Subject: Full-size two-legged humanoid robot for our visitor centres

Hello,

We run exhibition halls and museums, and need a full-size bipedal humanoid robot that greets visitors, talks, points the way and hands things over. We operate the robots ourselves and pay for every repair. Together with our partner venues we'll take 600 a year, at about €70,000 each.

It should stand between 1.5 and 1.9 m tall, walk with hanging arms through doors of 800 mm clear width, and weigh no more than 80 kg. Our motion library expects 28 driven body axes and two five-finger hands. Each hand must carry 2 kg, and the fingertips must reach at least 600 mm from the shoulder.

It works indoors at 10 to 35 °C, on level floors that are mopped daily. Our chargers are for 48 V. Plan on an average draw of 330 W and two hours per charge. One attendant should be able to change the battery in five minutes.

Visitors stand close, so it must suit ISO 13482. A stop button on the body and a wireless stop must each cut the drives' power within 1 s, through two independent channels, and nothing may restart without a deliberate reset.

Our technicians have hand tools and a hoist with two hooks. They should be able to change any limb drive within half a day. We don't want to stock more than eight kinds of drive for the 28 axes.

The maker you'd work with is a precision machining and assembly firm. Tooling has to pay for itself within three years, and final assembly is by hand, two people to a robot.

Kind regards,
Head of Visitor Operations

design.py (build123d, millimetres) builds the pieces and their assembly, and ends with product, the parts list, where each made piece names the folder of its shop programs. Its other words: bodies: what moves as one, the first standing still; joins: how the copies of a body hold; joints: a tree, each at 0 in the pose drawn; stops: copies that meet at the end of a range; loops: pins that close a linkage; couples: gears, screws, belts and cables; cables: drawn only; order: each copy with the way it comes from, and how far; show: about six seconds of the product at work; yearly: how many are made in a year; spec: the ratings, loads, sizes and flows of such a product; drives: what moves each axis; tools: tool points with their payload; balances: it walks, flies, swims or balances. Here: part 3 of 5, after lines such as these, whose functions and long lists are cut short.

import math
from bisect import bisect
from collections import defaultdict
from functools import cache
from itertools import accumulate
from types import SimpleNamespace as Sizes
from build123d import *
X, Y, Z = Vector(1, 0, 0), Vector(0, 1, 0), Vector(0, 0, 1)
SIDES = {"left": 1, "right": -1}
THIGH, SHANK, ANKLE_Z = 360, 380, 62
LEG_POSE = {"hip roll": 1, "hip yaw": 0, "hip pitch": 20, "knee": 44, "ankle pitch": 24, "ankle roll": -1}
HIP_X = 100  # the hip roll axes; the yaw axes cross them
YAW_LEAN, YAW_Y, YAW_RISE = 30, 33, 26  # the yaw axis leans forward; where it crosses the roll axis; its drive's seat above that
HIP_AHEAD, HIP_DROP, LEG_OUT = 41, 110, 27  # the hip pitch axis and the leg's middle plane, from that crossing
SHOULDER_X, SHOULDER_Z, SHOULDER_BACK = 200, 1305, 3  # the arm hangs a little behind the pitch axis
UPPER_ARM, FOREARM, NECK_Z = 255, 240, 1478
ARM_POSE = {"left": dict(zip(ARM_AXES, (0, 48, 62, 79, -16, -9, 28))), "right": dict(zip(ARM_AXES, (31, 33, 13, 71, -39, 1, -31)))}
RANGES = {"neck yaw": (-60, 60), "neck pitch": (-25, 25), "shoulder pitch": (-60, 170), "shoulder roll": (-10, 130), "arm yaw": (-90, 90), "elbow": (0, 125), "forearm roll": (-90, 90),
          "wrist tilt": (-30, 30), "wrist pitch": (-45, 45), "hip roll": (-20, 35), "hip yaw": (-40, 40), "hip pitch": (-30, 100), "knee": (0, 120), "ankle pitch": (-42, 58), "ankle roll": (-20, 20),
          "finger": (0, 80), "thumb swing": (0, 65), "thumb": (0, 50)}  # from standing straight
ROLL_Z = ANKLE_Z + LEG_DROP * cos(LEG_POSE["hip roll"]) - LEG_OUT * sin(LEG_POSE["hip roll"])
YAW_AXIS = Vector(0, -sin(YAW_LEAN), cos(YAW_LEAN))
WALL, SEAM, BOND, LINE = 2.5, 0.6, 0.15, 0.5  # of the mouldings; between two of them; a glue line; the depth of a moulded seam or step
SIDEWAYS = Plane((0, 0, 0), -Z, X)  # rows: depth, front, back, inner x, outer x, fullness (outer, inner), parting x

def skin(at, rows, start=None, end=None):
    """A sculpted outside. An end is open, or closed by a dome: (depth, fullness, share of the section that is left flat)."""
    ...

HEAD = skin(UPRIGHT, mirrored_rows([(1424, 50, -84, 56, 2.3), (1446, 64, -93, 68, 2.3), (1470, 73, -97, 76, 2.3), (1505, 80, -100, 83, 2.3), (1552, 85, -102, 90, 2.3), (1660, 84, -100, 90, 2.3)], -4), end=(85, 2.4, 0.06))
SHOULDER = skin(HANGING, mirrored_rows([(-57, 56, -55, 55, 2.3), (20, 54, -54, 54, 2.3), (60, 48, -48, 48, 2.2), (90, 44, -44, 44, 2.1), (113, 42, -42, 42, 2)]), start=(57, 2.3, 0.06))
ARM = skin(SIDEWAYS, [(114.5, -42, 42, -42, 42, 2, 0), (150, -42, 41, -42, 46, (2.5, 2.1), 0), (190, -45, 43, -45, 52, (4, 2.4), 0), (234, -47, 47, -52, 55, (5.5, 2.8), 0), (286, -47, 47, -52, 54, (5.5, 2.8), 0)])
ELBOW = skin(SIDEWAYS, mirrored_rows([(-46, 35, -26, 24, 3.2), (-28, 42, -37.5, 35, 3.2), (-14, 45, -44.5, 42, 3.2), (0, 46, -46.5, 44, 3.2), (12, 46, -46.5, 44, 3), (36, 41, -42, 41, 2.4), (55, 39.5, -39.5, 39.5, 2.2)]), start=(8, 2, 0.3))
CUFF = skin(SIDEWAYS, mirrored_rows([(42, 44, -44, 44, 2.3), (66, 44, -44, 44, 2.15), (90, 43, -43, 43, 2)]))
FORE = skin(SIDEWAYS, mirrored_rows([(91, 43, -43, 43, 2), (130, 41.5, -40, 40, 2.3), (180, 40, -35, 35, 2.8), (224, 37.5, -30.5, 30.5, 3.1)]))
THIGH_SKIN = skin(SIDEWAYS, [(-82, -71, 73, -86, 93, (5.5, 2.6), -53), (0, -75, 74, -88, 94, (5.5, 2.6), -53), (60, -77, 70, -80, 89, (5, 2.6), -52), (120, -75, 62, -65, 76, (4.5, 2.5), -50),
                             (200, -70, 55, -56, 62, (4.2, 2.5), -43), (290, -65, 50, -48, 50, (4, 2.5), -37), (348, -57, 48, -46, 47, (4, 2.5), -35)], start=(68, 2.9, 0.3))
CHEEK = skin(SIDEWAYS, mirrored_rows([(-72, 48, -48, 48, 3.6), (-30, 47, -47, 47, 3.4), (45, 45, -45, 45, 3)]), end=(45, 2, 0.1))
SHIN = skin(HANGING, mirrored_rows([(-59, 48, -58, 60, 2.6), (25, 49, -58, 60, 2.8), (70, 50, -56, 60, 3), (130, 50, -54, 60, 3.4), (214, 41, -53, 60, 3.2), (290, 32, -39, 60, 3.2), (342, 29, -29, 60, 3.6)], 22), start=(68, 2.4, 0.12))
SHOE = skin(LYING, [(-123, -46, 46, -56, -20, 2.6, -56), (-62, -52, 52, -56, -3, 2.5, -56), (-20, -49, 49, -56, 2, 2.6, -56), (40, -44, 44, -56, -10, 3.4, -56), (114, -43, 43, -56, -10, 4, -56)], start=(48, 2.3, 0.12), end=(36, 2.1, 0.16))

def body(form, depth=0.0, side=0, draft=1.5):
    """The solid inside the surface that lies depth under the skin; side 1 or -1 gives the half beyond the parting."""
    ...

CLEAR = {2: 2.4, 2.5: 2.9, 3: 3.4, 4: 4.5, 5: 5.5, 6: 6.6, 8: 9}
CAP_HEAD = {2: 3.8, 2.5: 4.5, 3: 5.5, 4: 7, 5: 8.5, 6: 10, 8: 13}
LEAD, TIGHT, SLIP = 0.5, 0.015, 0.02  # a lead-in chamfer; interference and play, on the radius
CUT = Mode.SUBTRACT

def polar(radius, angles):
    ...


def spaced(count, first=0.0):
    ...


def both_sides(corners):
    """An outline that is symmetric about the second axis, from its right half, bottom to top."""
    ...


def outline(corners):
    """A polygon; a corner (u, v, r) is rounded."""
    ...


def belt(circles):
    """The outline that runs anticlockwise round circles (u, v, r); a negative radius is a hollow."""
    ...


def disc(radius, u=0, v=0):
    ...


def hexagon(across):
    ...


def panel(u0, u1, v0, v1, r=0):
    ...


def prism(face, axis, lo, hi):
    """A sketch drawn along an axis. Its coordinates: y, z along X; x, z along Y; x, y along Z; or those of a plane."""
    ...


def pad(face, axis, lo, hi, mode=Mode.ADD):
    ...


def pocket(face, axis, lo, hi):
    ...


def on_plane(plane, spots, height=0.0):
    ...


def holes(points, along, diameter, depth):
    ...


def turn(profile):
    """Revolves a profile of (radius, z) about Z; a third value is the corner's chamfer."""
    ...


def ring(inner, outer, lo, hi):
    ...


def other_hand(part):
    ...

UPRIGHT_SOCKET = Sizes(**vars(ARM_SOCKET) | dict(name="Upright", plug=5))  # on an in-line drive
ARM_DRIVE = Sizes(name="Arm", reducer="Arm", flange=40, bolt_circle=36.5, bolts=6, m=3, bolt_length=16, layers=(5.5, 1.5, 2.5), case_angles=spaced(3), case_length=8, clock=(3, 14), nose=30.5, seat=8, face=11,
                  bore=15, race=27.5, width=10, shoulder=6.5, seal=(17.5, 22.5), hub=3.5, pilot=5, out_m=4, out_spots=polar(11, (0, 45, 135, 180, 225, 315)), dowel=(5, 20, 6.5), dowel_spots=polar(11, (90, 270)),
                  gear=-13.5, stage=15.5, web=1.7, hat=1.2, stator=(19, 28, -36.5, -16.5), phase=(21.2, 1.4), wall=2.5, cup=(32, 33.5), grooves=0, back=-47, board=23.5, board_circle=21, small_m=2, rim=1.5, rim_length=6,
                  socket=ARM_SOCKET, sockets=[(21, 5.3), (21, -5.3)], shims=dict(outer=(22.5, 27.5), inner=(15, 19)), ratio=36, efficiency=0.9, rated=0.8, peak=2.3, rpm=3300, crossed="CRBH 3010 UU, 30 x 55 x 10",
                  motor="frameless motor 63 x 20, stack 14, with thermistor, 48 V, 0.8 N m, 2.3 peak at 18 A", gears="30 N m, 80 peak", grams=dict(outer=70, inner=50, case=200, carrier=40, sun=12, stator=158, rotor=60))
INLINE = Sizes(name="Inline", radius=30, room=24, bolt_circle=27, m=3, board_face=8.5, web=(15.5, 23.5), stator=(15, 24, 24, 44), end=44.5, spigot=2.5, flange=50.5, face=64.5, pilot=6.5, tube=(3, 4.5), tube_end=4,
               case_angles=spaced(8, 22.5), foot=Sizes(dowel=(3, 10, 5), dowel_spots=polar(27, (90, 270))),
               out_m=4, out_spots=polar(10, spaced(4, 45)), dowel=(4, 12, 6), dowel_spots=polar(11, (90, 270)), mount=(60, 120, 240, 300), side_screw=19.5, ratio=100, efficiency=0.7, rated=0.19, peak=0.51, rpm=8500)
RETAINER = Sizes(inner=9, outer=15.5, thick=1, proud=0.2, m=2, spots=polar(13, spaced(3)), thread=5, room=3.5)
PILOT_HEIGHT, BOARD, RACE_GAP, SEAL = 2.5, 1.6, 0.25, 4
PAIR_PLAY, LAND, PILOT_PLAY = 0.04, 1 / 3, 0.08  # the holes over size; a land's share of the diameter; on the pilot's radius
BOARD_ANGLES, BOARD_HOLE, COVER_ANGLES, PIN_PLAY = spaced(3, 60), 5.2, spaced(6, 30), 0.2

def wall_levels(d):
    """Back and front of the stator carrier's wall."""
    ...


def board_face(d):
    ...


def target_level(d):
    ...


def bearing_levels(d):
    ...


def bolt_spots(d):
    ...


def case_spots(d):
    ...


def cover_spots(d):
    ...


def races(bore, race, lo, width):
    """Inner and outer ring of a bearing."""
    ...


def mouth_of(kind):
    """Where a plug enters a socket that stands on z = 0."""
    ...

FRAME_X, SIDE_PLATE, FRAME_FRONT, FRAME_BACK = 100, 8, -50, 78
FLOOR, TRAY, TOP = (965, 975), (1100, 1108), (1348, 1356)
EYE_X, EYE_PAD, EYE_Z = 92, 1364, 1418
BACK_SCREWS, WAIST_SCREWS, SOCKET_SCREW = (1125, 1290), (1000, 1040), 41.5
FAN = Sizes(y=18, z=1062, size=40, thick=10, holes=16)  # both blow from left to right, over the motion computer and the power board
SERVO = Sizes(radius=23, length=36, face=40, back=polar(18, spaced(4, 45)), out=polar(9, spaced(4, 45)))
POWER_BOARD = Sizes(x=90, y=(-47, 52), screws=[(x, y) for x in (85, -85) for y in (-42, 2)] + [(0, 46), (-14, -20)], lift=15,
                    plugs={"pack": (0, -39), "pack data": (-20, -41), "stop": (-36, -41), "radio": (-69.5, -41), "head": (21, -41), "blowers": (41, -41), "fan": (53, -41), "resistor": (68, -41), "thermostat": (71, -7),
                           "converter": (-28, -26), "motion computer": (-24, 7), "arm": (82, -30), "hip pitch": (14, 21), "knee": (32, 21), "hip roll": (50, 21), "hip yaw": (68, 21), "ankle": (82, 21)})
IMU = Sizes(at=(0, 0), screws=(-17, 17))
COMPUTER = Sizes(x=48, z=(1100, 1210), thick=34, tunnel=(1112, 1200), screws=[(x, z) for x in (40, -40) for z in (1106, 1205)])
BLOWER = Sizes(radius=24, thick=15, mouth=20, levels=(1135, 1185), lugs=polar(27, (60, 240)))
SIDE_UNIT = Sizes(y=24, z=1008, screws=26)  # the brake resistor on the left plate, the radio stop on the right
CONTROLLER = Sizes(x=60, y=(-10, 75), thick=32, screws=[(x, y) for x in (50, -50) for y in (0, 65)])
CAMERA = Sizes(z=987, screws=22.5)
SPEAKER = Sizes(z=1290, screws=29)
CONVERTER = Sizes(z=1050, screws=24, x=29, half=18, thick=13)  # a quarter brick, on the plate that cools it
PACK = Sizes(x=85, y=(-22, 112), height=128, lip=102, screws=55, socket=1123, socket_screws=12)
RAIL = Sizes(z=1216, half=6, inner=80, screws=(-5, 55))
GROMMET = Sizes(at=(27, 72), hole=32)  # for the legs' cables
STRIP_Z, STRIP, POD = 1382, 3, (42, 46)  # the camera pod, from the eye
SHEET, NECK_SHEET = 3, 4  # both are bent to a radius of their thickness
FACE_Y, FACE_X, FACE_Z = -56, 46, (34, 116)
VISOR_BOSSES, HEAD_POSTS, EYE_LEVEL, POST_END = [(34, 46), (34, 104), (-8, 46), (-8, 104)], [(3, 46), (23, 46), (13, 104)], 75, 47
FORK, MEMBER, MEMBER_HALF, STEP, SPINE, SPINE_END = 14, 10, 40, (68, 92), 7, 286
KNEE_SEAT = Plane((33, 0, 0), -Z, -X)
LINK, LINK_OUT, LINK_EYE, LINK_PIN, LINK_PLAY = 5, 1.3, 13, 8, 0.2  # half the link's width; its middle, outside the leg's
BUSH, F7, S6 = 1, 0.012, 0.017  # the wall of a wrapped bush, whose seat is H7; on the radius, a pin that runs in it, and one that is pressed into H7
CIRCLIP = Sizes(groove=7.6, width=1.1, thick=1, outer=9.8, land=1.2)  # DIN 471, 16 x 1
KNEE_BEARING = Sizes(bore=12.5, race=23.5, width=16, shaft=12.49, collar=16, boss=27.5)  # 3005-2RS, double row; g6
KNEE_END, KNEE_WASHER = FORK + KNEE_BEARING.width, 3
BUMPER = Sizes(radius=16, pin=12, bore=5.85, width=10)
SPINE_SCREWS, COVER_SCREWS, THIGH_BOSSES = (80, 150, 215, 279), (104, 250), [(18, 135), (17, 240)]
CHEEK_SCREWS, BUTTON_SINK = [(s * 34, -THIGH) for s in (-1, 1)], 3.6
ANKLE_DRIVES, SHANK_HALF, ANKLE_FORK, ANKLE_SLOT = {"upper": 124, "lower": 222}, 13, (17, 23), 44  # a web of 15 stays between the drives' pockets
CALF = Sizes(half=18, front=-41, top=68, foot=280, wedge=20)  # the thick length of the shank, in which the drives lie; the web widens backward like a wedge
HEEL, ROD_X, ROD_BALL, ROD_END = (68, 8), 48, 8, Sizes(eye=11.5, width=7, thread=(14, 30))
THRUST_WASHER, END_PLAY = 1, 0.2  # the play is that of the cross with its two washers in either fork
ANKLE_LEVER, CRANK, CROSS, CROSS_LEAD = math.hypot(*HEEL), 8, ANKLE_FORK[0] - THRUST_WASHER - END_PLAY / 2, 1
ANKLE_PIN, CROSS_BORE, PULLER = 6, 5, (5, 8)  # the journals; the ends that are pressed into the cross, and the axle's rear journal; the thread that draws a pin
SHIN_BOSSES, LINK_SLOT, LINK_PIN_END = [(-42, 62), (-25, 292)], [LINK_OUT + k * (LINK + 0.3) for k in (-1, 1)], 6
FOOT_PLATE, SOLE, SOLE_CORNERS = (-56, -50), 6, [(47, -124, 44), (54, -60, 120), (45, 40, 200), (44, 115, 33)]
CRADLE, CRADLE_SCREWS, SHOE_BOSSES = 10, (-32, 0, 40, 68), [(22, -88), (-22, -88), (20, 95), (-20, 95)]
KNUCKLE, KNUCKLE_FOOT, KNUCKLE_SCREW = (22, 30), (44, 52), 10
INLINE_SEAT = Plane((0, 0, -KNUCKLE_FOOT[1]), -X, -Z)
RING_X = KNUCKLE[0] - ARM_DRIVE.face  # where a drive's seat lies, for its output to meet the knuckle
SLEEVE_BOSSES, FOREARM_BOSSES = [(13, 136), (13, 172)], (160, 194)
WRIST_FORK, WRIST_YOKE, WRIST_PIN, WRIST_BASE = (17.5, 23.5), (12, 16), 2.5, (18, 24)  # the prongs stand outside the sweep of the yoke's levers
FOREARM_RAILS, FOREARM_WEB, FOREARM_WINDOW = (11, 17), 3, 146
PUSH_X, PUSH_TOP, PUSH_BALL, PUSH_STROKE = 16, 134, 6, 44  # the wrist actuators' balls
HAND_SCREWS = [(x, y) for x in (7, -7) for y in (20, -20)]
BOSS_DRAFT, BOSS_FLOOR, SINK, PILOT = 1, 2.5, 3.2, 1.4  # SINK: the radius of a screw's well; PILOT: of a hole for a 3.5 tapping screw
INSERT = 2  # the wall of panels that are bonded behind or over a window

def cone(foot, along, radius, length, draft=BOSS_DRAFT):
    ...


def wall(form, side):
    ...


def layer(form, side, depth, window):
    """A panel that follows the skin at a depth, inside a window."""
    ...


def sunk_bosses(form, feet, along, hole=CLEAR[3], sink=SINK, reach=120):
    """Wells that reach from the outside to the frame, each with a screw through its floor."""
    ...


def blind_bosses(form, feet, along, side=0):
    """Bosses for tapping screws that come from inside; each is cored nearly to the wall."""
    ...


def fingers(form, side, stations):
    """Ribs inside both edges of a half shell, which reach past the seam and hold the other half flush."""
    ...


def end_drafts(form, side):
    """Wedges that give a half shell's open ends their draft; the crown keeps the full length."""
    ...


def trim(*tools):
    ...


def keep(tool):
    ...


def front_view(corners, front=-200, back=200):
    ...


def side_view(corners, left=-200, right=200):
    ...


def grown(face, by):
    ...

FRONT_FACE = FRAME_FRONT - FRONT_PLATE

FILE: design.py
def make_shoulder_socket():
    """The dish behind an arm hole; z = 0 lies on the side plate."""
    with BuildPart() as dish:
        turn([(33, 0), (48.5, 0), (57, 23), (54.4, 23), (46.8, WALL), (33, WALL)])
        holes([(s * SOCKET_SCREW, 0, 0) for s in (1, -1)], Z, CLEAR[3], WALL)
        pocket(panel(-7, 7, -70, -42, 4), Z, 0, 23)  # the arm's cable
    return dish.part


# the head
def jaw_line():
    return side_view([(-120, 1424), (-70, 1433, 60), (0, 1450, 200), (100, 1484), (100, 1400), (-120, 1400)])


def head_feet(spots, y):
    return [(x, y, NECK_Z + z) for x, z in spots]


FACE_SHIELD = 69  # half its width, to the seams that curve round the temples


def make_visor():
    with BuildPart() as visor:
        wall(HEAD, -1)
        trim(jaw_line())
        for s in (1, -1):
            trim(prism(Pos(s * FACE_SHIELD, 0) * outline(both_sides([(1.1, -80), (0.4, 0)])), Z, 1440, 1650) - body(HEAD, LINE, -1))
        blind_bosses(HEAD, head_feet(VISOR_BOSSES, FACE_Y), -Y)
    return visor.part


def make_rear_head_shell():
    with BuildPart() as shell:
        wall(HEAD, 1)
        trim(jaw_line())
        sunk_bosses(HEAD, head_feet(HEAD_POSTS, POST_END), Y)
        fingers(HEAD, 1, [1490, 1565])
    return shell.part


# the arm
ARMPIT = [(-70, 52), (-30, 40, 20), (-18, -12, 12), (-36, -50, 10), (-70, -62)]
KNUCKLE_LEVEL, HOUSING_LEVEL = -sum(KNUCKLE_FOOT) / 2, -KNUCKLE_FOOT[1] - INLINE.side_screw


def armpit():
    return prism(outline(ARMPIT), Y, -80, 80)


def bracket_slot():
    """The shoulder bracket passes here as the arm rises."""
    return prism(outline([(-80, -20), (0, 0), (80, 20), (80, 80), (-80, 80)]), Y, -1, RING_X + ARM_DRIVE.seat + 2)


SHOULDER_FEET = [(KNUCKLE_SCREW, KNUCKLE[1], KNUCKLE_LEVEL), (-KNUCKLE_SCREW, KNUCKLE[1], KNUCKLE_LEVEL), (0, INLINE.radius, HOUSING_LEVEL)]  # the back shell's screws
SHOULDER_TIES = [(42, 0, -26), (-36.5, 0, -80)]  # the front shell is screwed to it from behind
SHOULDER_VENTS, ELBOW_VENTS, VENT = [(-29, -60), (-38, -65), (-25, -94), (-33, -100)], [(-27, -13), (-5, -13)], 4


@cache
def make_left_shoulder_front():
    with BuildPart() as shell:
        wall(SHOULDER, -1)
        trim(armpit(), *end_drafts(SHOULDER, -1))
        holes([(x, 0, z) for x, z in SHOULDER_VENTS], -Y, VENT, 60)
        blind_bosses(SHOULDER, SHOULDER_TIES, -Y)
    return shell.part


@cache
def make_left_shoulder_back():
    with BuildPart() as shell:
        wall(SHOULDER, 1)
        trim(armpit(), bracket_slot(), *end_drafts(SHOULDER, 1))
        sunk_bosses(SHOULDER, SHOULDER_FEET, Y)
        sunk_bosses(SHOULDER, SHOULDER_TIES, Y, 3.9, 3.6)
    return shell.part


def make_right_shoulder_front():
    return other_hand(make_left_shoulder_front())


def make_right_shoulder_back():
    return other_hand(make_left_shoulder_back())


ELBOW_CHEEK = 47  # beyond this the outer shell runs on, beside the elbow


def elbow_crook():
    return side_view([(-70, -148), (-26, -154, 25), (0, -198, 30), (30, -213, 30), (44, -232), (60, -232), (60, -300), (-70, -300)], -80, ELBOW_CHEEK)


def cheek_end():
    return side_view([(-70, -190), (-40, -190), (-40, -284, 39), (40, -284, 39), (40, -232), (70, -232), (70, -300), (-70, -300)])


def sleeve_feet(s, face):
    """On the outer (1) or inner (-1) face of the elbow bracket, as a left arm sees it: both arms have the same bracket."""
    return [(s * (RING_X + ARM_DRIVE.seat / 2) + face * ARM_DRIVE.seat / 2, y, -depth) for y, depth in SLEEVE_BOSSES]


def outer_arm_shell(s):
    with BuildPart() as shell:
        wall(ARM, 1)
        trim(elbow_crook(), cheek_end(), next(end_drafts(ARM, 1)))
        sunk_bosses(ARM, sleeve_feet(s, 1), X, 3.9, 3.6)
        fingers(ARM, 1, [125])
    return shell.part


def inner_arm_shell(s):
    with BuildPart() as shell:
        wall(ARM, -1)
        trim(elbow_crook(), next(end_drafts(ARM, -1)))
        blind_bosses(ARM, sleeve_feet(s, -1), -X)
    return shell.part


def make_left_outer_arm_shell():
    return outer_arm_shell(1)


def make_left_inner_arm_shell():
    return inner_arm_shell(1)


def make_right_outer_arm_shell():
    return other_hand(outer_arm_shell(-1))


def make_right_inner_arm_shell():
    return other_hand(inner_arm_shell(-1))


def elbow_slot(side):
    """The elbow bracket and the cable pass here; its edge leans, for draft. The lid keeps a blunt-edged cheek over the cable."""
    face, along = Plane.YZ * outline([(0, 0), (70, 38), (70, 80), (-80, 80), (-80, -43), (-20, -43)]), Vector(side, 0, 0.015)
    slot = Solid.extrude(Pos(-along) * face, along * (1 + (RING_X + 10 if side > 0 else 50)))
    return slot if side > 0 else slot - side_view([(-16, -41), (-19.5, -32.5, 20), (-32.3, -15, 25), (-32.3, 22.8, 22), (32.3, 22.8, 22), (32.3, -41)], -60, -39.5)


def elbow_feet(side):
    return [(side * KNUCKLE[1], k * KNUCKLE_SCREW, KNUCKLE_LEVEL) for k in (1, -1)]


def elbow_half(side):
    with BuildPart() as cover:
        wall(ELBOW, side)
        trim(elbow_slot(side), *end_drafts(ELBOW, side))
        sunk_bosses(ELBOW, elbow_feet(side), X * side)
        holes(on_plane(Plane.YZ, ELBOW_VENTS), X * side, VENT, 60)
    return cover.part


def make_elbow_cover():
    return elbow_half(1)


def make_elbow_lid():
    return elbow_half(-1)

CUFF_FOOT, CUFF_TIES, CUFF_RIBS = (INLINE.radius, 0, HOUSING_LEVEL), [(0, s * 37, HOUSING_LEVEL) for s in (1, -1)], (-60, -84)


def cuff_wall(side, blend):
    """With two ribs that sit on the drive's round housing; blend: the radius of the beads that join its two bosses to the wall."""
    wall(CUFF, side)
    trim(*end_drafts(CUFF, side))
    for x, y, z in CUFF_TIES:
        add(cone((x, 1.1 * y, z), X * side, blend, 40) & body(CUFF, WALL / 2, side))
    for z in CUFF_RIBS:
        rib = prism(outline([(side * 12, z - 0.5), (side * 50, z - 0.9), (side * 50, z + 0.9), (side * 12, z + 0.5)]), Y, -50, 50)
        add((rib & body(CUFF, WALL / 2, side)) - prism(disc(INLINE.radius + 0.1), Z, z - 2, z + 2))


def make_cuff_half():
    with BuildPart() as cuff:
        cuff_wall(1, 5.6)
        sunk_bosses(CUFF, [CUFF_FOOT], X)
        sunk_bosses(CUFF, CUFF_TIES, X, 3.9, 3.6)
    return cuff.part


def make_other_cuff_half():
    with BuildPart() as cuff:
        cuff_wall(-1, 3.4)
        blind_bosses(CUFF, CUFF_TIES, -X)
    return cuff.part


SIDE_COVER = outline(both_sides([(17, -224, 4), (19, -96, 8)]))


def actuator_windows():
    """They open toward the wrist, so that each shell ends in a round tongue."""
    return front_view([(40, -232), (26, -224), (13, -214, 12), (15, -100, 4)], -60, 60)


def forearm_feet(side):
    return [(side * FOREARM_RAILS[1], 0, -depth) for depth in FOREARM_BOSSES]


def make_forearm_shell():
    with BuildPart() as shell:
        wall(FORE, -1)
        trim(actuator_windows(), *end_drafts(FORE, -1))
        blind_bosses(FORE, forearm_feet(-1), -X)
    return shell.part


def make_forearm_lid():
    with BuildPart() as shell:
        wall(FORE, 1)
        trim(actuator_windows(), *end_drafts(FORE, 1))
        sunk_bosses(FORE, forearm_feet(1), X, 3.9, 3.6)
    return shell.part


def make_actuator_cover():
    with BuildPart() as cover:
        layer(FORE, 0, -INSERT - BOND, prism(SIDE_COVER, Y, 0, 60))
    return cover.part


# the leg
KNEE_EDGE = [(-90, -346), (-50, -343, 20), (-20, -318, 60), (20, -299, 60), (90, -290)]
THIGH_CAP = belt([(0, 2, 50), (-12, -50, 38)])
KNEE_SLOT, KNEE_SLOT_TOP, CHEEK_GAP = 17, 306, CALF.half + 0.5
KNEE_LAND = Sizes(half=25, top=288, radius=15, depth=0.8)  # sunk round the slot
COVER_SEAM = [(-90, -109), (90, -138)]  # across the inner cover, under its upper screw


def under_knee_edge(lift=0.0):
    return side_view([(y, z + lift, *r) for y, z, *r in KNEE_EDGE] + [(90, -450), (-90, -450)])


def hip_opening():
    return prism(outline([(-100, -112), (-53, -112), (-8, -64, 150), (30, -2, 100), (44, 100), (-100, 100)]), Y, -100, 100)


def knee_slot():
    return prism(panel(-KNEE_SLOT, KNEE_SLOT, -400, -KNEE_SLOT_TOP, 11), Y, -120, -35)


def knee_land():
    return prism(panel(-KNEE_LAND.half, KNEE_LAND.half, -400, -KNEE_LAND.top, KNEE_LAND.radius), Y, -120, -35) - body(THIGH_SKIN, KNEE_LAND.depth, 1)


def thigh_feet():
    return [(KNEE_SEAT.origin.X, y, -depth) for y, depth in THIGH_BOSSES]


@cache
def make_left_thigh_shell():
    with BuildPart() as shell:
        wall(THIGH_SKIN, 1)
        trim(hip_opening(), under_knee_edge(), knee_slot(), knee_land(), prism(grown(THIGH_CAP, -5), X, 40, 120))
        blind_bosses(THIGH_SKIN, thigh_feet(), X)
    return shell.part


def make_right_thigh_shell():
    return other_hand(make_left_thigh_shell())


@cache
def make_left_thigh_cap():
    with BuildPart() as cap:
        layer(THIGH_SKIN, 1, -INSERT - BOND, prism(THIGH_CAP, X, 40, 120))
    return cap.part


def make_right_thigh_cap():
    return other_hand(make_left_thigh_cap())


def pitch_drive_opening():
    return side_view([(-100, -124), (-58, -96, 40), (-30, -56, 30), (-6, -56, 4), (-4, -78, 6), (12, -78, 6), (14, -56, 4), (56, -56, 36), (56, 16), (100, 16), (100, 100), (-100, 100)])


def cover_feet():
    return [(-FORK - MEMBER + SEAM, 0, -depth) for depth in COVER_SCREWS]


@cache
def make_left_thigh_cover():
    """It sits a seam's width inside its skin's parting."""
    with BuildPart() as cover:
        wall(THIGH_SKIN, -1)
        trim(pitch_drive_opening(), under_knee_edge(), side_view([*COVER_SEAM, *((y, z - 2 * SEAM) for y, z in reversed(COVER_SEAM))]) - body(THIGH_SKIN, LINE, -1))
        sunk_bosses(THIGH_SKIN, cover_feet(), -X)
        fingers(THIGH_SKIN, -1, [170, 275])
    return cover.part


def make_right_thigh_cover():
    return other_hand(make_left_thigh_cover())


def cheek_feet():
    return [(FORK + MEMBER, y, z + THIGH) for y, z in CHEEK_SCREWS]


def cheek_gap():
    return prism(panel(-90, 90, -90, 90), X, -10, CHEEK_GAP)


@cache
def make_knee_cheek():
    with BuildPart() as cheek:
        wall(CHEEK, 1)
        keep(Pos(0, 0, THIGH) * under_knee_edge(-SEAM))
        trim(cheek_gap())
        sunk_bosses(CHEEK, cheek_feet(), X)
    return cheek.part


def make_other_knee_cheek():
    return other_hand(make_knee_cheek())


def shin_outline():
    return front_view([(0, -333), (22, -333, 10), (60, -372), (60, -62), (42, -34, 30), (26, -4, 40), (11, 10, 12), (11, 35, 3)])


def shin_reliefs():
    """Room for the thigh when the knee folds and for the long rod's upper end; for the back of the lower drive; and a notch on the outer side, in which the short rod's crank swings."""
    return [side_view([(-12, -56), (10, -72), (24, -150), (60, -150), (60, 70), (-12, 70)]), prism(belt([(0, -ANKLE_DRIVES["lower"], 38), (60, -ANKLE_DRIVES["lower"], 60)]), X, -70, -20),
            side_view([(60, -82), (12, -146, 20), (12, -292, 10), (60, -332)], 20, 70)]


def shin_feet():
    return [(0, y, -depth) for y, depth in SHIN_BOSSES]


@cache
def make_left_shin_shell():
    with BuildPart() as shell:
        wall(SHIN, -1)
        keep(shin_outline())
        trim(*shin_reliefs())
        blind_bosses(SHIN, shin_feet(), -Y)
    return shell.part


def make_right_shin_shell():
    return other_hand(make_left_shin_shell())


WELT = -47  # the top of the band that runs round the shoe above its sole


def shoe_opening():
    return prism(outline(both_sides([(27, -63, 22), (37, -5, 60), (34, 86, 16)])), Z, -60, 30)


def shoe_feet():
    return on_plane(Plane.XY, SHOE_BOSSES, FOOT_PLATE[1])


def make_shoe():
    with BuildPart() as shoe:
        wall(SHOE, 1)
        trim(shoe_opening(), prism(panel(-70, 70, -140, 140), Z, WELT, 30) - body(SHOE, LINE, 1))
        blind_bosses(SHOE, shoe_feet(), Z, 1)
    return shoe.part


# ---------------------------------------------------------------- bought parts
def shank(m, length):
    return [(0, -length), (m / 2, -length, 0.12 * m), (m / 2, 0)]


def make_cap_screw(m, length):  # ISO 4762
    with BuildPart() as screw:
        turn([*shank(m, length), (CAP_HEAD[m] / 2, 0), (CAP_HEAD[m] / 2, m, 0.1 * m), (0, m)])
        pocket(hexagon(0.8 * m), Z, 0.45 * m, m)
    return screw.part


def make_button_screw(m, length):  # ISO 7380
    head, high = {3: 5.7, 6: 10.5, 8: 14}[m] / 2, 0.55 * m
    with BuildPart() as screw:
        turn([*shank(m, length), (head, 0), (head, 0.15 * high), (0.8 * head, 0.65 * high), (0.45 * head, high), (0, high)])
        pocket(hexagon(0.63 * m), Z, 0.2 * m, high)
    return screw.part


def make_tapping_screw(length):  # 3.5, pan head
    with BuildPart() as screw:
        turn([(0, -length), (0.35, -length), (1.75, 2.8 - length), (1.75, 0), (3.3, 0), (3.3, 1.7), (2.2, 2.9), (0, 2.9)])
        pocket(hexagon(2.5), Z, 1.3, 2.9)
    return screw.part


def make_dowel(d, length):  # ISO 2338, m6
    radius = (d + (0.008 if d <= 3 else 0.012)) / 2
    with BuildPart() as pin:
        turn([(0, 0), (radius, 0, 0.1 * d), (radius, length, 0.1 * d), (0, length)])
    return pin.part


def make_diamond_pin(d, length, head):
    """A locating pin with a round m6 shank; its head is relieved down to two lands, which lie along X."""
    half, waist = LAND * d / 2, 0.42 * d
    tip = math.sqrt(d * d / 4 - half * half) * waist / (waist - half)
    with BuildPart() as pin:
        add(make_dowel(d, length))
        pocket(disc(2 * d) - outline([(tip, 0), (0, waist), (-tip, 0), (0, -waist)]), Z, length - head, length)
    return pin.part


def make_circlip():
    with BuildPart() as clip:
        pad(disc(CIRCLIP.outer) - disc(CIRCLIP.groove), Z, 0, CIRCLIP.thick)
        pocket(panel(0, CIRCLIP.outer, -1, 1), Z, 0, CIRCLIP.thick)  # its lugs are left off
    return clip.part


def make_knee_washer():
    return ring(4.2, KNEE_BEARING.collar, 0, KNEE_WASHER)


def make_knee_bumper():
    with BuildPart() as bumper:
        turn([(BUMPER.bore, 0, LEAD), (BUMPER.radius, 0, LEAD), (BUMPER.radius, BUMPER.width, LEAD), (BUMPER.bore, BUMPER.width, LEAD)])
    return bumper.part


THIN_NUT = 4


def make_thin_nut():  # ISO 4035 M8
    with BuildPart() as nut:
        pad(hexagon(13), Z, 0, THIN_NUT)
        holes([(0, 0, 0)], Z, 8, THIN_NUT)
    return nut.part


def make_board_standoff():
    with BuildPart() as post:
        pad(hexagon(5.5), Z, 0, POWER_BOARD.lift)
        pad(disc(1.5), Z, -6, 0)
        holes([(0, 0, POWER_BOARD.lift)], -Z, 3, 6)
    return post.part


HEAD_POST = POST_END - FACE_Y - SHEET


def make_head_post():
    with BuildPart() as post:
        pad(hexagon(5.5), Z, 0, HEAD_POST)
        holes([(0, 0, 0), (0, 0, HEAD_POST - 9)], Z, 3, 9)
    return post.part


def make_lifting_eye():
    with BuildPart() as eye:
        turn([(0, TOP[0] + 2 - EYE_Z), (4, TOP[0] + 2 - EYE_Z, 0.8), (4, -20), (5.5, -17), (3.2, -12), (0, -12)])
        add(Solid.make_torus(12.5, 3.3, Plane.XZ))
    return eye.part


def make_eye_sleeve():
    """The lower nut locks the eye against it."""
    return ring(4.2, 6.5, EYE_PAD, STRIP_Z - THIN_NUT)


def make_shoulder_camera():
    with BuildPart() as camera:
        turn([(0, 0), (9, 0), (9, 15, 2), (0, 15)])
        pad(disc(5, 0, 8), X, 0, 14)
        holes([(0, 0, 0)], Z, 3, 6)
    return camera.part


def make_neck_servo_case():
    with BuildPart() as case:
        turn([(0, 0), (SERVO.radius, 0, 1), (SERVO.radius, SERVO.length, 1), (13.25, SERVO.length), (13.25, SERVO.length - 6), (0, SERVO.length - 6)])
        holes(on_plane(Plane.XY, SERVO.back), Z, 3, 7)
    return case.part


def make_neck_servo_output():
    with BuildPart() as output:
        turn([(0, SERVO.length - 5.9), (13.2, SERVO.length - 5.9), (13.2, SERVO.face, LEAD), (0, SERVO.face)])
        holes(on_plane(Plane.XY, SERVO.out, SERVO.face), -Z, 3, 7)
    return output.part


def socket_nose(more=0.0):
    return panel(-14 - more, 14 + more, PACK.socket - 7 - more, PACK.socket + 7 + more, 4 + more)


def make_pack_socket():
    """The pack slides onto it; its nose floats, and carries no load."""
    face = PACK.y[0]
    with BuildPart() as part:
        pad(panel(-17, 17, TRAY[0], PACK.socket + 11, 2), Y, face - 4, face)
        pad(panel(-17, 17, PACK.socket - 11, PACK.socket + 11, 2), Y, face - 20, face)
        pad(socket_nose(), Y, face, face + 6.5)
        pad(socket_nose(-1), Y, face, face + 8)
        holes([(s * PACK.socket_screws, face, sum(TRAY) / 2) for s in (1, -1)], -Y, CLEAR[3], 4)
    return part.part


def make_cable_grommet():
    """z = 0 is the plate's top; the sleeve grips in the hole."""
    bore, sleeve, depth = GROMMET.hole / 2 - 3, GROMMET.hole / 2 + 0.3, FLOOR[1] - FLOOR[0] + 1
    with BuildPart() as grommet:
        turn([(bore, -depth, 1), (sleeve, -depth, 1), (sleeve, 0), (sleeve + 3, 0), (sleeve + 3, 2, 1), (bore, 2, 1)])
    return grommet.part


def make_battery_pack():
    top = TRAY[1] + PACK.height
    with BuildPart() as pack:
        pad(panel(-PACK.x, PACK.x, TRAY[1], top, 3), Y, *PACK.y)
        pad(panel(-PACK.x + 8, PACK.x - 8, TRAY[0] - 3, TRAY[1] + 1), Y, PACK.lip, PACK.y[1] - 4)
        pocket(panel(-45, 45, top - 40, top - 16, 8), Y, PACK.y[1] - 14, PACK.y[1])  # the grip
        pocket(disc(8, 62, top - 28) - disc(7, 62, top - 28), Y, PACK.y[1] - 2, PACK.y[1])  # the main switch
        pocket(disc(8, -62, top - 28), Y, PACK.y[1] - 8, PACK.y[1])  # the charging socket
        pocket(socket_nose(0.8), Y, PACK.y[0], PACK.y[0] + 9)
        for s in (1, -1):
            groove = [(RAIL.inner - 3, PACK.y[0]), (RAIL.inner - 0.3, PACK.y[0] + 12), (RAIL.inner - 0.3, FRAME_BACK + 2), (PACK.x, FRAME_BACK + 2), (PACK.x, PACK.y[0])]
            pocket(outline([(s * x, y) for x, y in groove]), Z, RAIL.z - RAIL.half - 0.2, RAIL.z + RAIL.half + 0.2)
        holes([(s * PACK.screws, PACK.lip, sum(TRAY) / 2) for s in (1, -1)], Y, CLEAR[4], 6)
        holes([(s * PACK.screws, PACK.y[1] - 4, sum(TRAY) / 2) for s in (1, -1)], Y, 9, 4)
    return pack.part


def make_main_computer():
    (lo, hi), deep = COMPUTER.tunnel, (FRONT_FACE - BLOWER.thick + 1, FRONT_FACE - 1)
    with BuildPart() as computer:
        pad(panel(-COMPUTER.x, COMPUTER.x, *COMPUTER.z, 4), Y, FRONT_FACE - COMPUTER.thick, FRONT_FACE)
        pocket(panel(COMPUTER.x - 14, COMPUTER.x - 2, lo, hi), Y, *deep)
        for z in range(lo, hi, 6):
            pocket(panel(-COMPUTER.x, COMPUTER.x - 14, z, z + 4), Y, *deep)  # between the fins
        for z in BLOWER.levels:
            pocket(panel(COMPUTER.x - 2, COMPUTER.x, z - BLOWER.mouth / 2, z + BLOWER.mouth / 2), Y, *deep)
        holes([(x, FRONT_FACE, z) for x, z in COMPUTER.screws], -Y, 3, 8)
    return computer.part


def make_blower():
    """It draws through its top and blows along -x."""
    snout, half = -BLOWER.radius - 2, BLOWER.mouth / 2
    with BuildPart() as blower:
        pad(disc(BLOWER.radius), Z, 0, BLOWER.thick)
        pad(panel(snout, 0, -half - 1, half + 1), Z, 0, BLOWER.thick)
        for lug in BLOWER.lugs:
            pad(disc(3.6, *lug), Z, 0, 8)
        pocket(disc(BLOWER.radius - 1), Z, 1, BLOWER.thick - 1)
        pocket(panel(snout, 0, -half, half), Z, 1, BLOWER.thick - 1)
        pocket(disc(16), Z, 1, BLOWER.thick)
        pad(disc(10), Z, 1, BLOWER.thick - 3)
        holes(on_plane(Plane.XY, BLOWER.lugs), Z, 3, 8)
    return blower.part


def side_unit(radius):
    with BuildPart() as unit:
        pad(panel(-SIDE_UNIT.screws - 4, SIDE_UNIT.screws + 4, -18, 18, 3), Z, 0, 2)
        pad(panel(4 - SIDE_UNIT.screws, SIDE_UNIT.screws - 4, -18, 18, radius), Z, 2, 11)
        holes([(s * SIDE_UNIT.screws, 0, 0) for s in (1, -1)], Z, CLEAR[3], 2)
    return unit.part


def make_brake_resistor():
    return side_unit(1)


def make_radio_stop():
    return side_unit(5)


def make_converter():
    """Its back is y = 0."""
    with BuildPart() as converter:
        pad(panel(-CONVERTER.x, CONVERTER.x, -CONVERTER.half, CONVERTER.half, 2), Y, -CONVERTER.thick, 0)
        holes([(s * CONVERTER.screws, 0, 0) for s in (1, -1)], -Y, 3, 8)
    return converter.part


def make_motion_computer():
    with BuildPart() as computer:
        pad(panel(-CONTROLLER.x, CONTROLLER.x, *CONTROLLER.y, 5), Z, TRAY[0] - CONTROLLER.thick, TRAY[0])
        holes(on_plane(Plane.XY, CONTROLLER.screws, TRAY[0]), -Z, 3, 8)
    return computer.part


def make_inertial_unit():
    with BuildPart() as unit:
        pad(panel(-22, 22, -11, 11, 3), Z, 0, 3)
        pad(panel(-12, 12, -11, 11, 1), Z, 3, 12)
        holes([(x, 0, 0) for x in IMU.screws], Z, CLEAR[3], 3)
    return unit.part


def make_depth_camera():
    """Its back is y = 0."""
    with BuildPart() as camera:
        pad(panel(-27, 27, -15, 15, 4), Y, -30, 0)
        holes([(x, -30, 0) for x in (-16, 0, 16)], Y, 8, 1)
        holes([(s * CAMERA.screws, 0, 0) for s in (1, -1)], -Y, 3, 8)
    return camera.part


def make_speaker():
    with BuildPart() as speaker:
        pad(panel(-35, 35, -20, 20, 8), Y, -22, 0)
        add(Solid.make_cone(16, 5, 6, Plane((0, -22, 0), z_dir=Y)), mode=CUT)
        holes([(s * SPEAKER.screws, 0, 0) for s in (1, -1)], -Y, 3, 8)
    return speaker.part


def make_fan():
    half = FAN.size / 2
    with BuildPart() as fan:
        pad(panel(-half, half, -half, half, 4), Z, 0, FAN.thick)
        for a in spaced(7):
            pocket(outline([*polar(18, (a, a + 20, a + 40)), *polar(9, (a + 30, a - 5))]), Z, 0, FAN.thick)
        holes([(u * FAN.holes, v * FAN.holes, 0) for u in (1, -1) for v in (1, -1)], Z, CLEAR[3], FAN.thick)
    return fan.part


def make_stop_button():
    """z = 0 is the panel's face; its nut lies behind the panel."""
    with BuildPart() as button:
        turn([(0, -38), (11, -38), (11, 0), (14.5, 0), (14.5, 4), (9, 4), (9, 12), (19, 12), (19, 17, 2), (11, 21), (0, 22)])
    return button.part


def make_stop_button_nut():
    return ring(11, 14, -5, 0)


def make_knee_bearing_inner():
    return races(KNEE_BEARING.bore, KNEE_BEARING.race, 0, KNEE_BEARING.width)[0]


def make_knee_bearing_outer():
    return races(KNEE_BEARING.bore, KNEE_BEARING.race, 0, KNEE_BEARING.width)[1]


def wrapped_bush(radius, width):
    """ISO 3547, with the bore that it has in an H7 seat."""
    with BuildPart() as bush:
        turn([(radius + 0.01, 0), (radius + BUSH + TIGHT, 0, LEAD), (radius + BUSH + TIGHT, width, LEAD), (radius + 0.01, width)])
    return bush.part


def make_link_bush():
    return wrapped_bush(LINK_PIN, 2 * LINK)


def make_ankle_bush():
    return wrapped_bush(ANKLE_PIN, ANKLE_FORK[1] - ANKLE_FORK[0])


def make_rear_ankle_bush():
    return wrapped_bush(CROSS_BORE, ANKLE_FORK[1] - ANKLE_FORK[0])


def make_thrust_washer():
    return ring(ANKLE_PIN + 0.2, 9, 0, THRUST_WASHER)


def swivel(ball, neck, half, bore):
    """The ball of a rod end, with a neck at each side."""
    with BuildPart() as part:
        Sphere(ball)
        pad(disc(neck), Z, -half, half)
        holes([(0, 0, -half)], Z, bore, 2 * half)
    return part.part


def make_rod_end_ball():
    return swivel(7.5, 5, ROD_BALL, 8.05)


def make_rod_end():
    """The eye's axis is X, the shank points along +Z."""
    lo, hi = ROD_END.thread
    with BuildPart() as end:
        pad(disc(ROD_END.eye), X, -ROD_END.width / 2, ROD_END.width / 2)
        turn([(0, 9), (3.4, 9), (6.2, lo), (6.2, hi, LEAD), (4, hi), (4, lo), (0, lo)])
        Sphere(7.52, mode=CUT)
    return end.part


PUSH = Sizes(ball=5, eye=7, radius=9, case=(9, 72), rod=3)


def make_wrist_ball():
    return swivel(PUSH.ball, 2.9, PUSH_BALL, 4.05)


def push_eye():
    pad(disc(PUSH.eye), Y, -1.5, 1.5)
    Sphere(PUSH.ball + SLIP, mode=CUT)


def make_wrist_actuator_case():
    """The eye's axis is Y, the body points along +Z."""
    lo, hi = PUSH.case
    with BuildPart() as case:
        turn([(0, 5.5), (1.4, 5.5), (3, lo), (PUSH.radius, lo + 4), (PUSH.radius, hi, 1), (PUSH.rod + SLIP, hi), (PUSH.rod + SLIP, 20), (0, 20)])
        push_eye()
    return case.part


def make_wrist_actuator_rod():
    with BuildPart() as rod:
        turn([(0, 5.5), (1.4, 5.5), (1.4, 8), (PUSH.rod, 13), (PUSH.rod, 64), (0, 64)])
        push_eye()
    return rod.part


# the hand, in its own frame: the palm looks along -x, the thumb is at -y
PALM = skin(SIDEWAYS, [(WRIST_BASE[1], -28, 28, -14, 14, 3.5, 0), (45, -40, 38, -17, 16, 3.5, 0), (75, -43, 42, -16, 15, 4, 0), (96, -43, 43, -14, 12, 5, 0)])
KNUCKLE_LINE, FINGERS = (96, 106), {"index": (-32, 115), "middle": (-10.7, 116), "ring": (10.7, 115), "little": (32, 113)}  # y and depth of the knuckles
DIGIT = Sizes(half=8, tongue=3, pin=2, first=35, second=38, follows=1.1)
THUMB = Sizes(root=(-4, -50), span=(34, 62), joint=(-22, -62), splay=14, first=32)
HAND_POSE = {"left": dict(finger=14, swing=45, thumb=20), "right": dict(finger=22, swing=12, thumb=12)}


def knuckle_fork(depth):
    """The end of a phalanx that carries the next: a tongue with a pin, about Y."""
    pad(belt([(0, -depth, 6), (0, 11 - depth, 6)]), Y, -DIGIT.tongue, DIGIT.tongue)
    pad(disc(DIGIT.pin, 0, -depth), Y, -DIGIT.half, DIGIT.half)


def phalanx(side, half=DIGIT.half):
    """A finger's bone, whose root is a fork about Y at the origin."""
    pad(side, Y, -half, half)
    keep(prism(panel(-8.5, 8.5, -half, half, 5.5), Z, -60, 10))
    pocket(outline([(-10, 12), (-10, -7), (10, -7), (10, 12)]), Y, -DIGIT.tongue - 0.2, DIGIT.tongue + 0.2)
    holes([(0, -half, 0)], Y, 2 * DIGIT.pin + 0.1, 2 * half)


def make_first_phalanx():
    with BuildPart() as part:
        phalanx(outline([(-7, 7, 7), (-7, 16 - DIGIT.first, 3), (0, 8 - DIGIT.first), (7.5, 8 - DIGIT.first, 1), (7, 7, 6.9)]))
        knuckle_fork(DIGIT.first)
    return part.part


def make_second_phalanx():
    with BuildPart() as part:
        phalanx(belt([(0, 0, 7), (-3, -DIGIT.second + 5, 5), (0.5, -16, 6.5)]), DIGIT.half - 0.5)
    return part.part


def make_finger_band():
    """The bright clasp round a first phalanx."""
    with BuildPart() as band:
        pad(panel(-8.3, 8.7, -9, 9, 5.5), Z, -17, -9)
        add(make_first_phalanx(), mode=CUT)
    return band.part


@cache
def make_left_palm():
    (x, y), (top, bottom) = THUMB.root, THUMB.span
    with BuildPart() as palm:
        add(body(PALM))
        pocket(disc(15.5, x, y), Z, -bottom - 22, -top + 0.2)
        pad(belt([(x, y, 8), (x, -30, 10)]), Z, -top + 0.2, -top + 6)
        pad(disc(3, x, y), Z, -bottom + 10, -top + 0.2)
        holes(on_plane(Plane.XY, HAND_SCREWS, -WRIST_BASE[1]), -Z, 3, 8)
    return palm.part


def make_right_palm():
    return other_hand(make_left_palm())


@cache
def make_left_knuckle_bar():
    with BuildPart() as bar:
        pad(panel(-16, 12, -44, 44, 7), Z, -KNUCKLE_LINE[1] + 1, -KNUCKLE_LINE[0])
        for y, depth in FINGERS.values():
            pad(belt([(0, -depth, 6), (0, -KNUCKLE_LINE[0] - 7, 6)]), Y, y - DIGIT.tongue, y + DIGIT.tongue)
            pad(disc(DIGIT.pin, 0, -depth), Y, y - DIGIT.half, y + DIGIT.half)
    return bar.part


def make_right_knuckle_bar():
    return other_hand(make_left_knuckle_bar())


def make_thumb_base():
    """About its swing axis; it is the same on both hands."""
    top, bottom = THUMB.span
    y, z = THUMB.joint
    with BuildPart() as base:
        pad(outline([(9, -top, 4), (9, -bottom - 4, 6), (y + 4, z + 9), (y - 12, z + 14, 5), (y - 6, -top, 14)]), X, -11, 11)
        keep(prism(belt([(0, -2, 11), (0, y - 4, 11)]), Z, -100, 0))
        pocket(disc(13, y, z), X, -12, 12)
        pad(belt([(y, z, 6), (y + 2, z + 16, 6)]), X, -DIGIT.tongue, DIGIT.tongue)
        pad(disc(DIGIT.pin, y, z), X, -DIGIT.half, DIGIT.half)
        holes([(0, 0, -top)], -Z, 6.1, bottom - top - 9)
    return base.part


def make_thumb_phalanx():
    with BuildPart() as part:
        phalanx(outline([(-8.5, 8.5, 8.4), (-8.5, 16 - THUMB.first, 3), (0, 8 - THUMB.first), (8.5, 8 - THUMB.first, 1), (8.5, 8.5, 8.4)]), 10)
        knuckle_fork(THUMB.first)
    return part.part


frames, joints = {"trunk": Location()}, []


def point(link, local):
    return (frames[link] * Pos(local)).position


def way(link, local):
    return point(link, Vector(local)) - frames[link].position


def hinge(name, on, moves, at, axis, angle=0, limits=None, kind="hinge", **more):
    """A joint at a point of the link "on"; the link that it moves has its origin there."""
    frames[moves] = frames[on] * Pos(at) * Location((0, 0, 0), tuple(axis), angle)
    joints.append({"name": name, "type": kind, "on": on, "moves": moves, "at": point(on, Vector(at)), "axis": way(on, axis), **({"range": [v - angle for v in limits]} if limits else {}), **more})


hinge("neck yaw", "trunk", "neck", (0, 0, NECK_Z), Z, 0, RANGES["neck yaw"])
hinge("neck pitch", "neck", "head", (0, 0, 0), X, 0, RANGES["neck pitch"])
for side, s in SIDES.items():
    leg = [("hip roll", "hip", (s * HIP_X, YAW_Y, ROLL_Z), Y * -s), ("hip yaw", "hip fork", (0, 0, 0), YAW_AXIS * s), ("hip pitch", "thigh", (s * LEG_OUT, -HIP_AHEAD, -HIP_DROP), -X),
           ("knee", "shank", (0, 0, -THIGH), X), ("ankle pitch", "ankle", (0, 0, -SHANK), -X), ("ankle roll", "foot", (0, 0, 0), Y * -s)]
    arm = [("shoulder pitch", "shoulder", (s * SHOULDER_X, 0, SHOULDER_Z), -X), ("shoulder roll", "upper arm", (0, SHOULDER_BACK, 0), Y * -s), ("arm yaw", "lower arm", (0, 0, 0), Z * s), ("elbow", "elbow link", (0, 0, -UPPER_ARM), -X),
           ("forearm roll", "forearm", (0, 0, 0), Z * s), ("wrist tilt", "wrist", (0, 0, -FOREARM), -X), ("wrist pitch", "hand", (0, 0, 0), Y * s)]
    for chain, pose in ((leg, LEG_POSE), (arm, ARM_POSE[side])):
        parent = "trunk"
        for name, link, at, axis in chain:
            hinge(f"{side} {name}", parent, f"{side} {link}", at, axis, pose[name], RANGES[name])
            parent = f"{side} {link}"


# ---------------------------------------------------------------- putting it together
places, bodies, order, joins, couples, loops, stops, drives, plugs = defaultdict(list), defaultdict(list, trunk=[]), [], [], [], [], [], [], {}
HERE = Plane.XY


def put(piece, link, at=HERE, body=None):
    """One copy, at a plane of a link's frame."""
    places[piece].append(frames[link] * (at.location if isinstance(at, Plane) else at))
    bodies[body or link].append(f"{piece}-{len(places[piece])}")
    return bodies[body or link][-1]


def facing(origin, z_dir):
    return Plane(origin, z_dir=z_dir)


def first(*copies):
    return {"put": list(copies)}


def comes(copies, link, direction, travel=60, then=None):
    """A step: the copies come from that direction of the link's frame, after a move from "then" if there is no straight way."""
    copies, direction = [copies] if isinstance(copies, str) else list(copies), way(link, direction)
    return {"put": copies, "path": [direction * travel, way(link, then)]} if then else {"put": copies, "from": direction, "travel": travel}


def aside(name, *steps):
    order.append({"group": name, "steps": list(steps)})
    return "@" + name


def screws(piece, link, seats, along, then=None):
    """A step: screws whose heads bear at the seats, driven along a direction. Machine screws get threadlocker."""
    length = float(piece.rpartition("x")[2])
    return comes([put(piece, link, facing(p, -along)) for p in seats], link, -along, length + 6, then)


def joined_by(how, *pairs):
    joins.extend([a, b, how] for a, b in pairs)


def rotor_joint(name, joint, on, seat):
    axis = next(j["axis"] for j in joints if j["name"] == joint)
    frames[f"{name} rotor"] = frames[on]
    joints.append({"name": f"{name} rotor", "type": "hinge", "on": on, "moves": f"{name} rotor", "at": point(on, seat.origin), "axis": axis})
    return f"{name} rotor"


def rating(d, joint, by, gain=1.0, **more):
    """The motor's torque and speed through the reducer."""
    drives.append({"joint": joint, "by": by, "rated": round(d.rated * d.ratio * d.efficiency * gain), "peak": round(d.peak * d.ratio * d.efficiency * gain), "speed": round(d.rpm * 6 / d.ratio), "brake": False, **more})


def dowel(diameter, length, link, at):
    return put(f"Dowel {diameter:g}x{length:g}", link, at)


def torque_dowels(d, link, out):
    """A round dowel, and a diamond pin whose lands lie across the line between the two."""
    diameter, length, proud = d.dowel
    a, b = on_plane(out, d.dowel_spots, proud - length)
    return [dowel(diameter, length, link, facing(a, out.z_dir)), put(f"Diamond pin {diameter}x{length}", link, Plane(b, (b - a).cross(out.z_dir), out.z_dir))]


def retain(d, link, seat):
    """The steps that clamp a rotor bearing's outer ring."""
    face = seat.offset(bearing_levels(d)[1])
    return comes(put("Rotor bearing retainer", link, face), link, face.z_dir, 25), screws("Cap screw M2x5", link, on_plane(face, RETAINER.spots, RETAINER.thick), -face.z_dir)

def driver(d, joint, link, face, coils, kind):
    """Builds a driver board aside, with its encoder head and sockets. Gives the step that slides it onto the motor's pins, where it is soldered from behind, and the one that plugs it in."""
    at = Plane(face.origin, face.x_dir, -face.z_dir)
    board, head, spots = put(f"{d.name} driver board", link, at), put("Encoder head", link, at), [at.location * Pos(*spot, BOARD) for spot in d.sockets]
    sockets, mouths = [put(f"{kind.name} socket", link, p) for p in spots], [Plane(p * mouth_of(kind).location) for p in spots]
    ends, plugs[joint] = [put(f"{kind.name} plug", link, mouth) for mouth in mouths], [mouth.offset(kind.plug) for mouth in mouths]
    joined_by("solder", (head, board), (coils, board), *((part, board) for part in sockets))
    joined_by("press", *zip(ends, sockets))  # its sprung contacts and its latch hold a plug, and it comes out by hand
    group = aside(f"{joint} board", first(board), comes(head, link, face.z_dir, 10), comes(sockets, link, at.z_dir, 10))
    return comes(group, link, at.z_dir, 15), comes(ends, link, mouths[0].z_dir, 15)


def flat_drive(d, joint, on, moves, seat, out, drives_joint=None, **more):
    """Builds a flat drive aside, and gives the steps that bolt it to its seat."""
    n, z, turning = d.name, seat.z_dir, rotor_joint(joint, joint, on, seat)
    output, bearing, sensed, flanges = out.offset(-d.face), seat.offset(bearing_levels(d)[0]), target_level(d), -sum(d.layers)
    front, seal, outer, carrier, coils, rear, cover = (put(f"{n} {p}", on, seat) for p in ("front housing", "output seal", "output bearing outer", "stator carrier", "stator", "rear housing", "rear cover"))
    inner, flange = (put(f"{n} {p}", moves, output) for p in ("output bearing inner", "output flange"))
    case, planets, sun = put(f"{d.reducer} reducer case", on, seat), put(f"{d.reducer} reducer carrier", moves, output), put(f"{d.reducer} reducer sun", on, seat, turning)
    hub, magnets = (put(f"{n} {p}", on, seat, turning) for p in ("rotor hub", "rotor"))
    race, cone_ = put("Rotor bearing outer", on, bearing), put("Rotor bearing inner", on, bearing, turning)
    code, stem, marker = put("Rotor encoder ring", on, seat.offset(sensed), turning), put(f"{n} encoder stem", moves, output), put("Output encoder disc", moves, output.offset(sensed))
    clock, pins = dowel(*d.clock, on, seat.location * Pos(-d.bolt_circle, 0, flanges)), torque_dowels(d, moves, out)
    shims = [put(f"{n} outer shim", on, seat), put(f"{n} inner shim", moves, output)]
    pads = [put("Thermal pad", on, seat.offset(wall_levels(d)[0]))] if d is ARM_DRIVE else []
    joined_by("press", (seal, front), (outer, front), (clock, front), (flange, inner), (race, carrier), (cone_, hub), *((pin, flange) for pin in (stem, *pins)))
    joined_by("glue", (coils, carrier), (hub, sun), (magnets, hub), (code, hub), (marker, stem), *((part, carrier) for part in pads))
    couples.append({"follows": turning, "drive": joint, "ratio": d.ratio, "between": [sun, planets], "unit": True})
    rating(d, drives_joint or joint, [coils, magnets], **more)
    board, plugging = driver(d, joint, on, seat.offset(board_face(d)), coils, d.socket)
    stator_set = aside(f"{joint} stator", first(carrier), comes([race, cone_], on, z, 25), *retain(d, on, seat), comes(coils, on, z, 35))
    rotor_set = aside(f"{joint} rotor", first(hub), comes(magnets, on, -z, 25))
    motor = aside(f"{joint} motor", first(rear), comes(stator_set, on, -z, 30), comes(rotor_set, on, z, 35), comes(code, on, -z, 15))
    flange_set = aside(f"{joint} output", first(flange), comes(stem, on, -z, 10), comes(pins, on, z, 30))
    module = aside(f"{joint} drive", first(front), comes([outer, inner], on, -z, 25), comes(seal, on, z, 10), comes(flange_set, on, z, 65), comes(clock, on, -z, 20), comes(shims, on, -z, 45),
                   comes([case, planets, sun], on, -z, 55), comes(motor, on, -z, 45), screws(f"Cap screw M3x{d.case_length}", on, on_plane(seat, case_spots(d), flanges), z), comes(marker, on, -z, 10),
                   *(comes(part, on, -z, 10) for part in pads), board, screws(f"Cap screw M{d.small_m}x5", on, on_plane(seat, polar(d.board_circle, BOARD_ANGLES), board_face(d) - BOARD), z),
                   comes(cover, on, -z, 15), screws(f"Cap screw M{d.small_m}x{d.rim_length}", on, on_plane(seat, cover_spots(d), wall_levels(d)[0] - d.rim), z), plugging)
    return [comes(module, on, -z, d.face + 12), screws(f"Cap screw M{d.m}x{d.bolt_length}", on, on_plane(seat, bolt_spots(d), flanges), z)]


def output_screws(d, piece, link, out, grip, then=None):
    return screws(piece, link, on_plane(out, d.out_spots, grip), -out.z_dir, then)


def inline_drive(joint, on, moves, spin, out):
    """Builds an in-line drive on its knuckle aside; spin turns the knuckle about the limb."""
    d, a, seat = INLINE, ARM_DRIVE, Plane(spin * INLINE_SEAT.location)
    z, level, output, turning = seat.z_dir, seat.offset, out.offset(-d.face), rotor_joint(joint, joint, on, seat)
    housing, coils, case = (put(p, on, seat) for p in ("Inline housing", "Inline stator", "Strain wave case"))
    shaft, magnets, wave = (put(p, on, seat, turning) for p in ("Inline shaft", "Inline rotor", "Wave generator"))
    sensed, bearing, spots, pins = target_level(d), level(bearing_levels(d)[0]), polar(a.board_circle, BOARD_ANGLES), torque_dowels(d, moves, out)
    flex, tube, marker = put("Strain wave output", moves, output), put("Cable tube", moves, output), put("Output encoder ring", moves, output.offset(sensed))
    race, cone_, code = put("Rotor bearing outer", on, bearing), put("Rotor bearing inner", on, bearing, turning), put("Rotor encoder ring", on, level(sensed), turning)
    spacers = [put("Board spacer", on, facing(p, z)) for p in on_plane(seat, spots, d.board_face)]
    feet = torque_dowels(d.foot, on, Plane(seat.origin, seat.x_dir, -z))
    joined_by("press", (race, housing), (cone_, shaft), *((pin, flex) for pin in pins), *((pin, housing) for pin in feet))
    joined_by("glue", (coils, housing), (code, shaft), (magnets, shaft), (wave, shaft), (tube, flex), (marker, tube))
    couples.append({"follows": turning, "drive": joint, "ratio": -d.ratio, "between": [wave, flex], "unit": True})
    rating(d, joint, [coils, magnets])
    board, plugging = driver(a, joint, on, level(d.board_face), coils, UPRIGHT_SOCKET)
    module = aside(f"{joint} drive", first(housing), comes(feet, on, -z, 10), comes([race, cone_], on, z, 30), *retain(d, on, seat), comes(coils, on, z, 40), comes(shaft, on, z, 35), comes(code, on, -z, 20),
                   comes(magnets, on, z, 30), comes([case, flex, wave], on, z, 15), screws("Cap screw M3x12", on, on_plane(seat, case_spots(d), d.flange), -z), comes(pins, on, z, 15), comes(tube, on, -z, 80),
                   comes(marker, on, -z, 20), comes(spacers, on, -z, 20), board, screws("Cap screw M2x14", on, on_plane(seat, spots, d.board_face - BOARD), z))
    return aside(f"{joint} knuckle", first(put("Knuckle", on, spin)), comes(module, on, z, 15), screws("Cap screw M3x14", on, on_plane(seat, polar(d.bolt_circle, d.mount), KNUCKLE_FOOT[0] - KNUCKLE_FOOT[1]), z), plugging)


def shell_screws(link, feet, along, piece="Button screw M3x8"):
    return screws(piece, link, [Vector(p) + along * BOSS_FLOOR for p in feet], -along)


def crank_angle(link, foot, depth, x):
    """How far the crank stands turned, for its rod to reach the heel bar."""
    ball, angle = (frames[link].inverse() * frames[foot] * Pos(x, *HEEL)).position, -LEG_POSE["ankle pitch"]

    def gap(a):
        return ((Pos(x, 0, -depth) * Rot(a, 0, 0) * Pos(0, *HEEL)).position - ball).length - (SHANK - depth)

    for _ in range(4):
        angle -= gap(angle) * 0.01 / (gap(angle + 0.01) - gap(angle))
    return -angle


def build_foot(side, s):
    foot, ankle = f"{side} foot", f"{side} ankle"
    cradle, bar, cross, plate, sole = put("Ankle cradle", foot), put("Heel bar", foot, facing((0, *HEEL), X)), put("Ankle cross", ankle), put("Foot plate", foot), put("Sole", foot)
    bushes = [put("Rear ankle bush", foot, facing(Y * ANKLE_FORK[0], Y)), put("Ankle bush", foot, facing(Y * -ANKLE_FORK[1], Y))]
    washers, axle = [(put("Thrust washer", ankle, facing(v * CROSS, v)), v) for v in (X, -X, Y, -Y)], put("Ankle axle", ankle, facing((0, 0, 0), -Y))
    cross_set = aside(ankle, first(cross), *(comes(washer, ankle, v, 10) for washer, v in washers))
    steps = [first(cradle), comes(bar, foot, X, 50), *(comes(bush, foot, -Y, 50) for bush in bushes), comes(cross_set, foot, Z, 30), comes(axle, foot, -Y, 50)]
    joined_by("press", (bar, cradle), (axle, cross), *((bush, cradle) for bush in bushes))
    joined_by("glue", (sole, plate), *((washer, cross) for washer, _ in washers))
    shoe = aside(f"{side} shoe", first(plate), comes(put("Shoe", foot), foot, Z, 30), screws("Tapping screw 3.5x16", foot, on_plane(HERE, SHOE_BOSSES, FOOT_PLATE[0]), Z))
    return cross, aside(foot, *steps, comes(shoe, foot, -Z, 70), screws("Button screw M6x16", foot, [(0, y, FOOT_PLATE[0]) for y in CRADLE_SCREWS], Z), comes(sole, foot, -Z, 20))
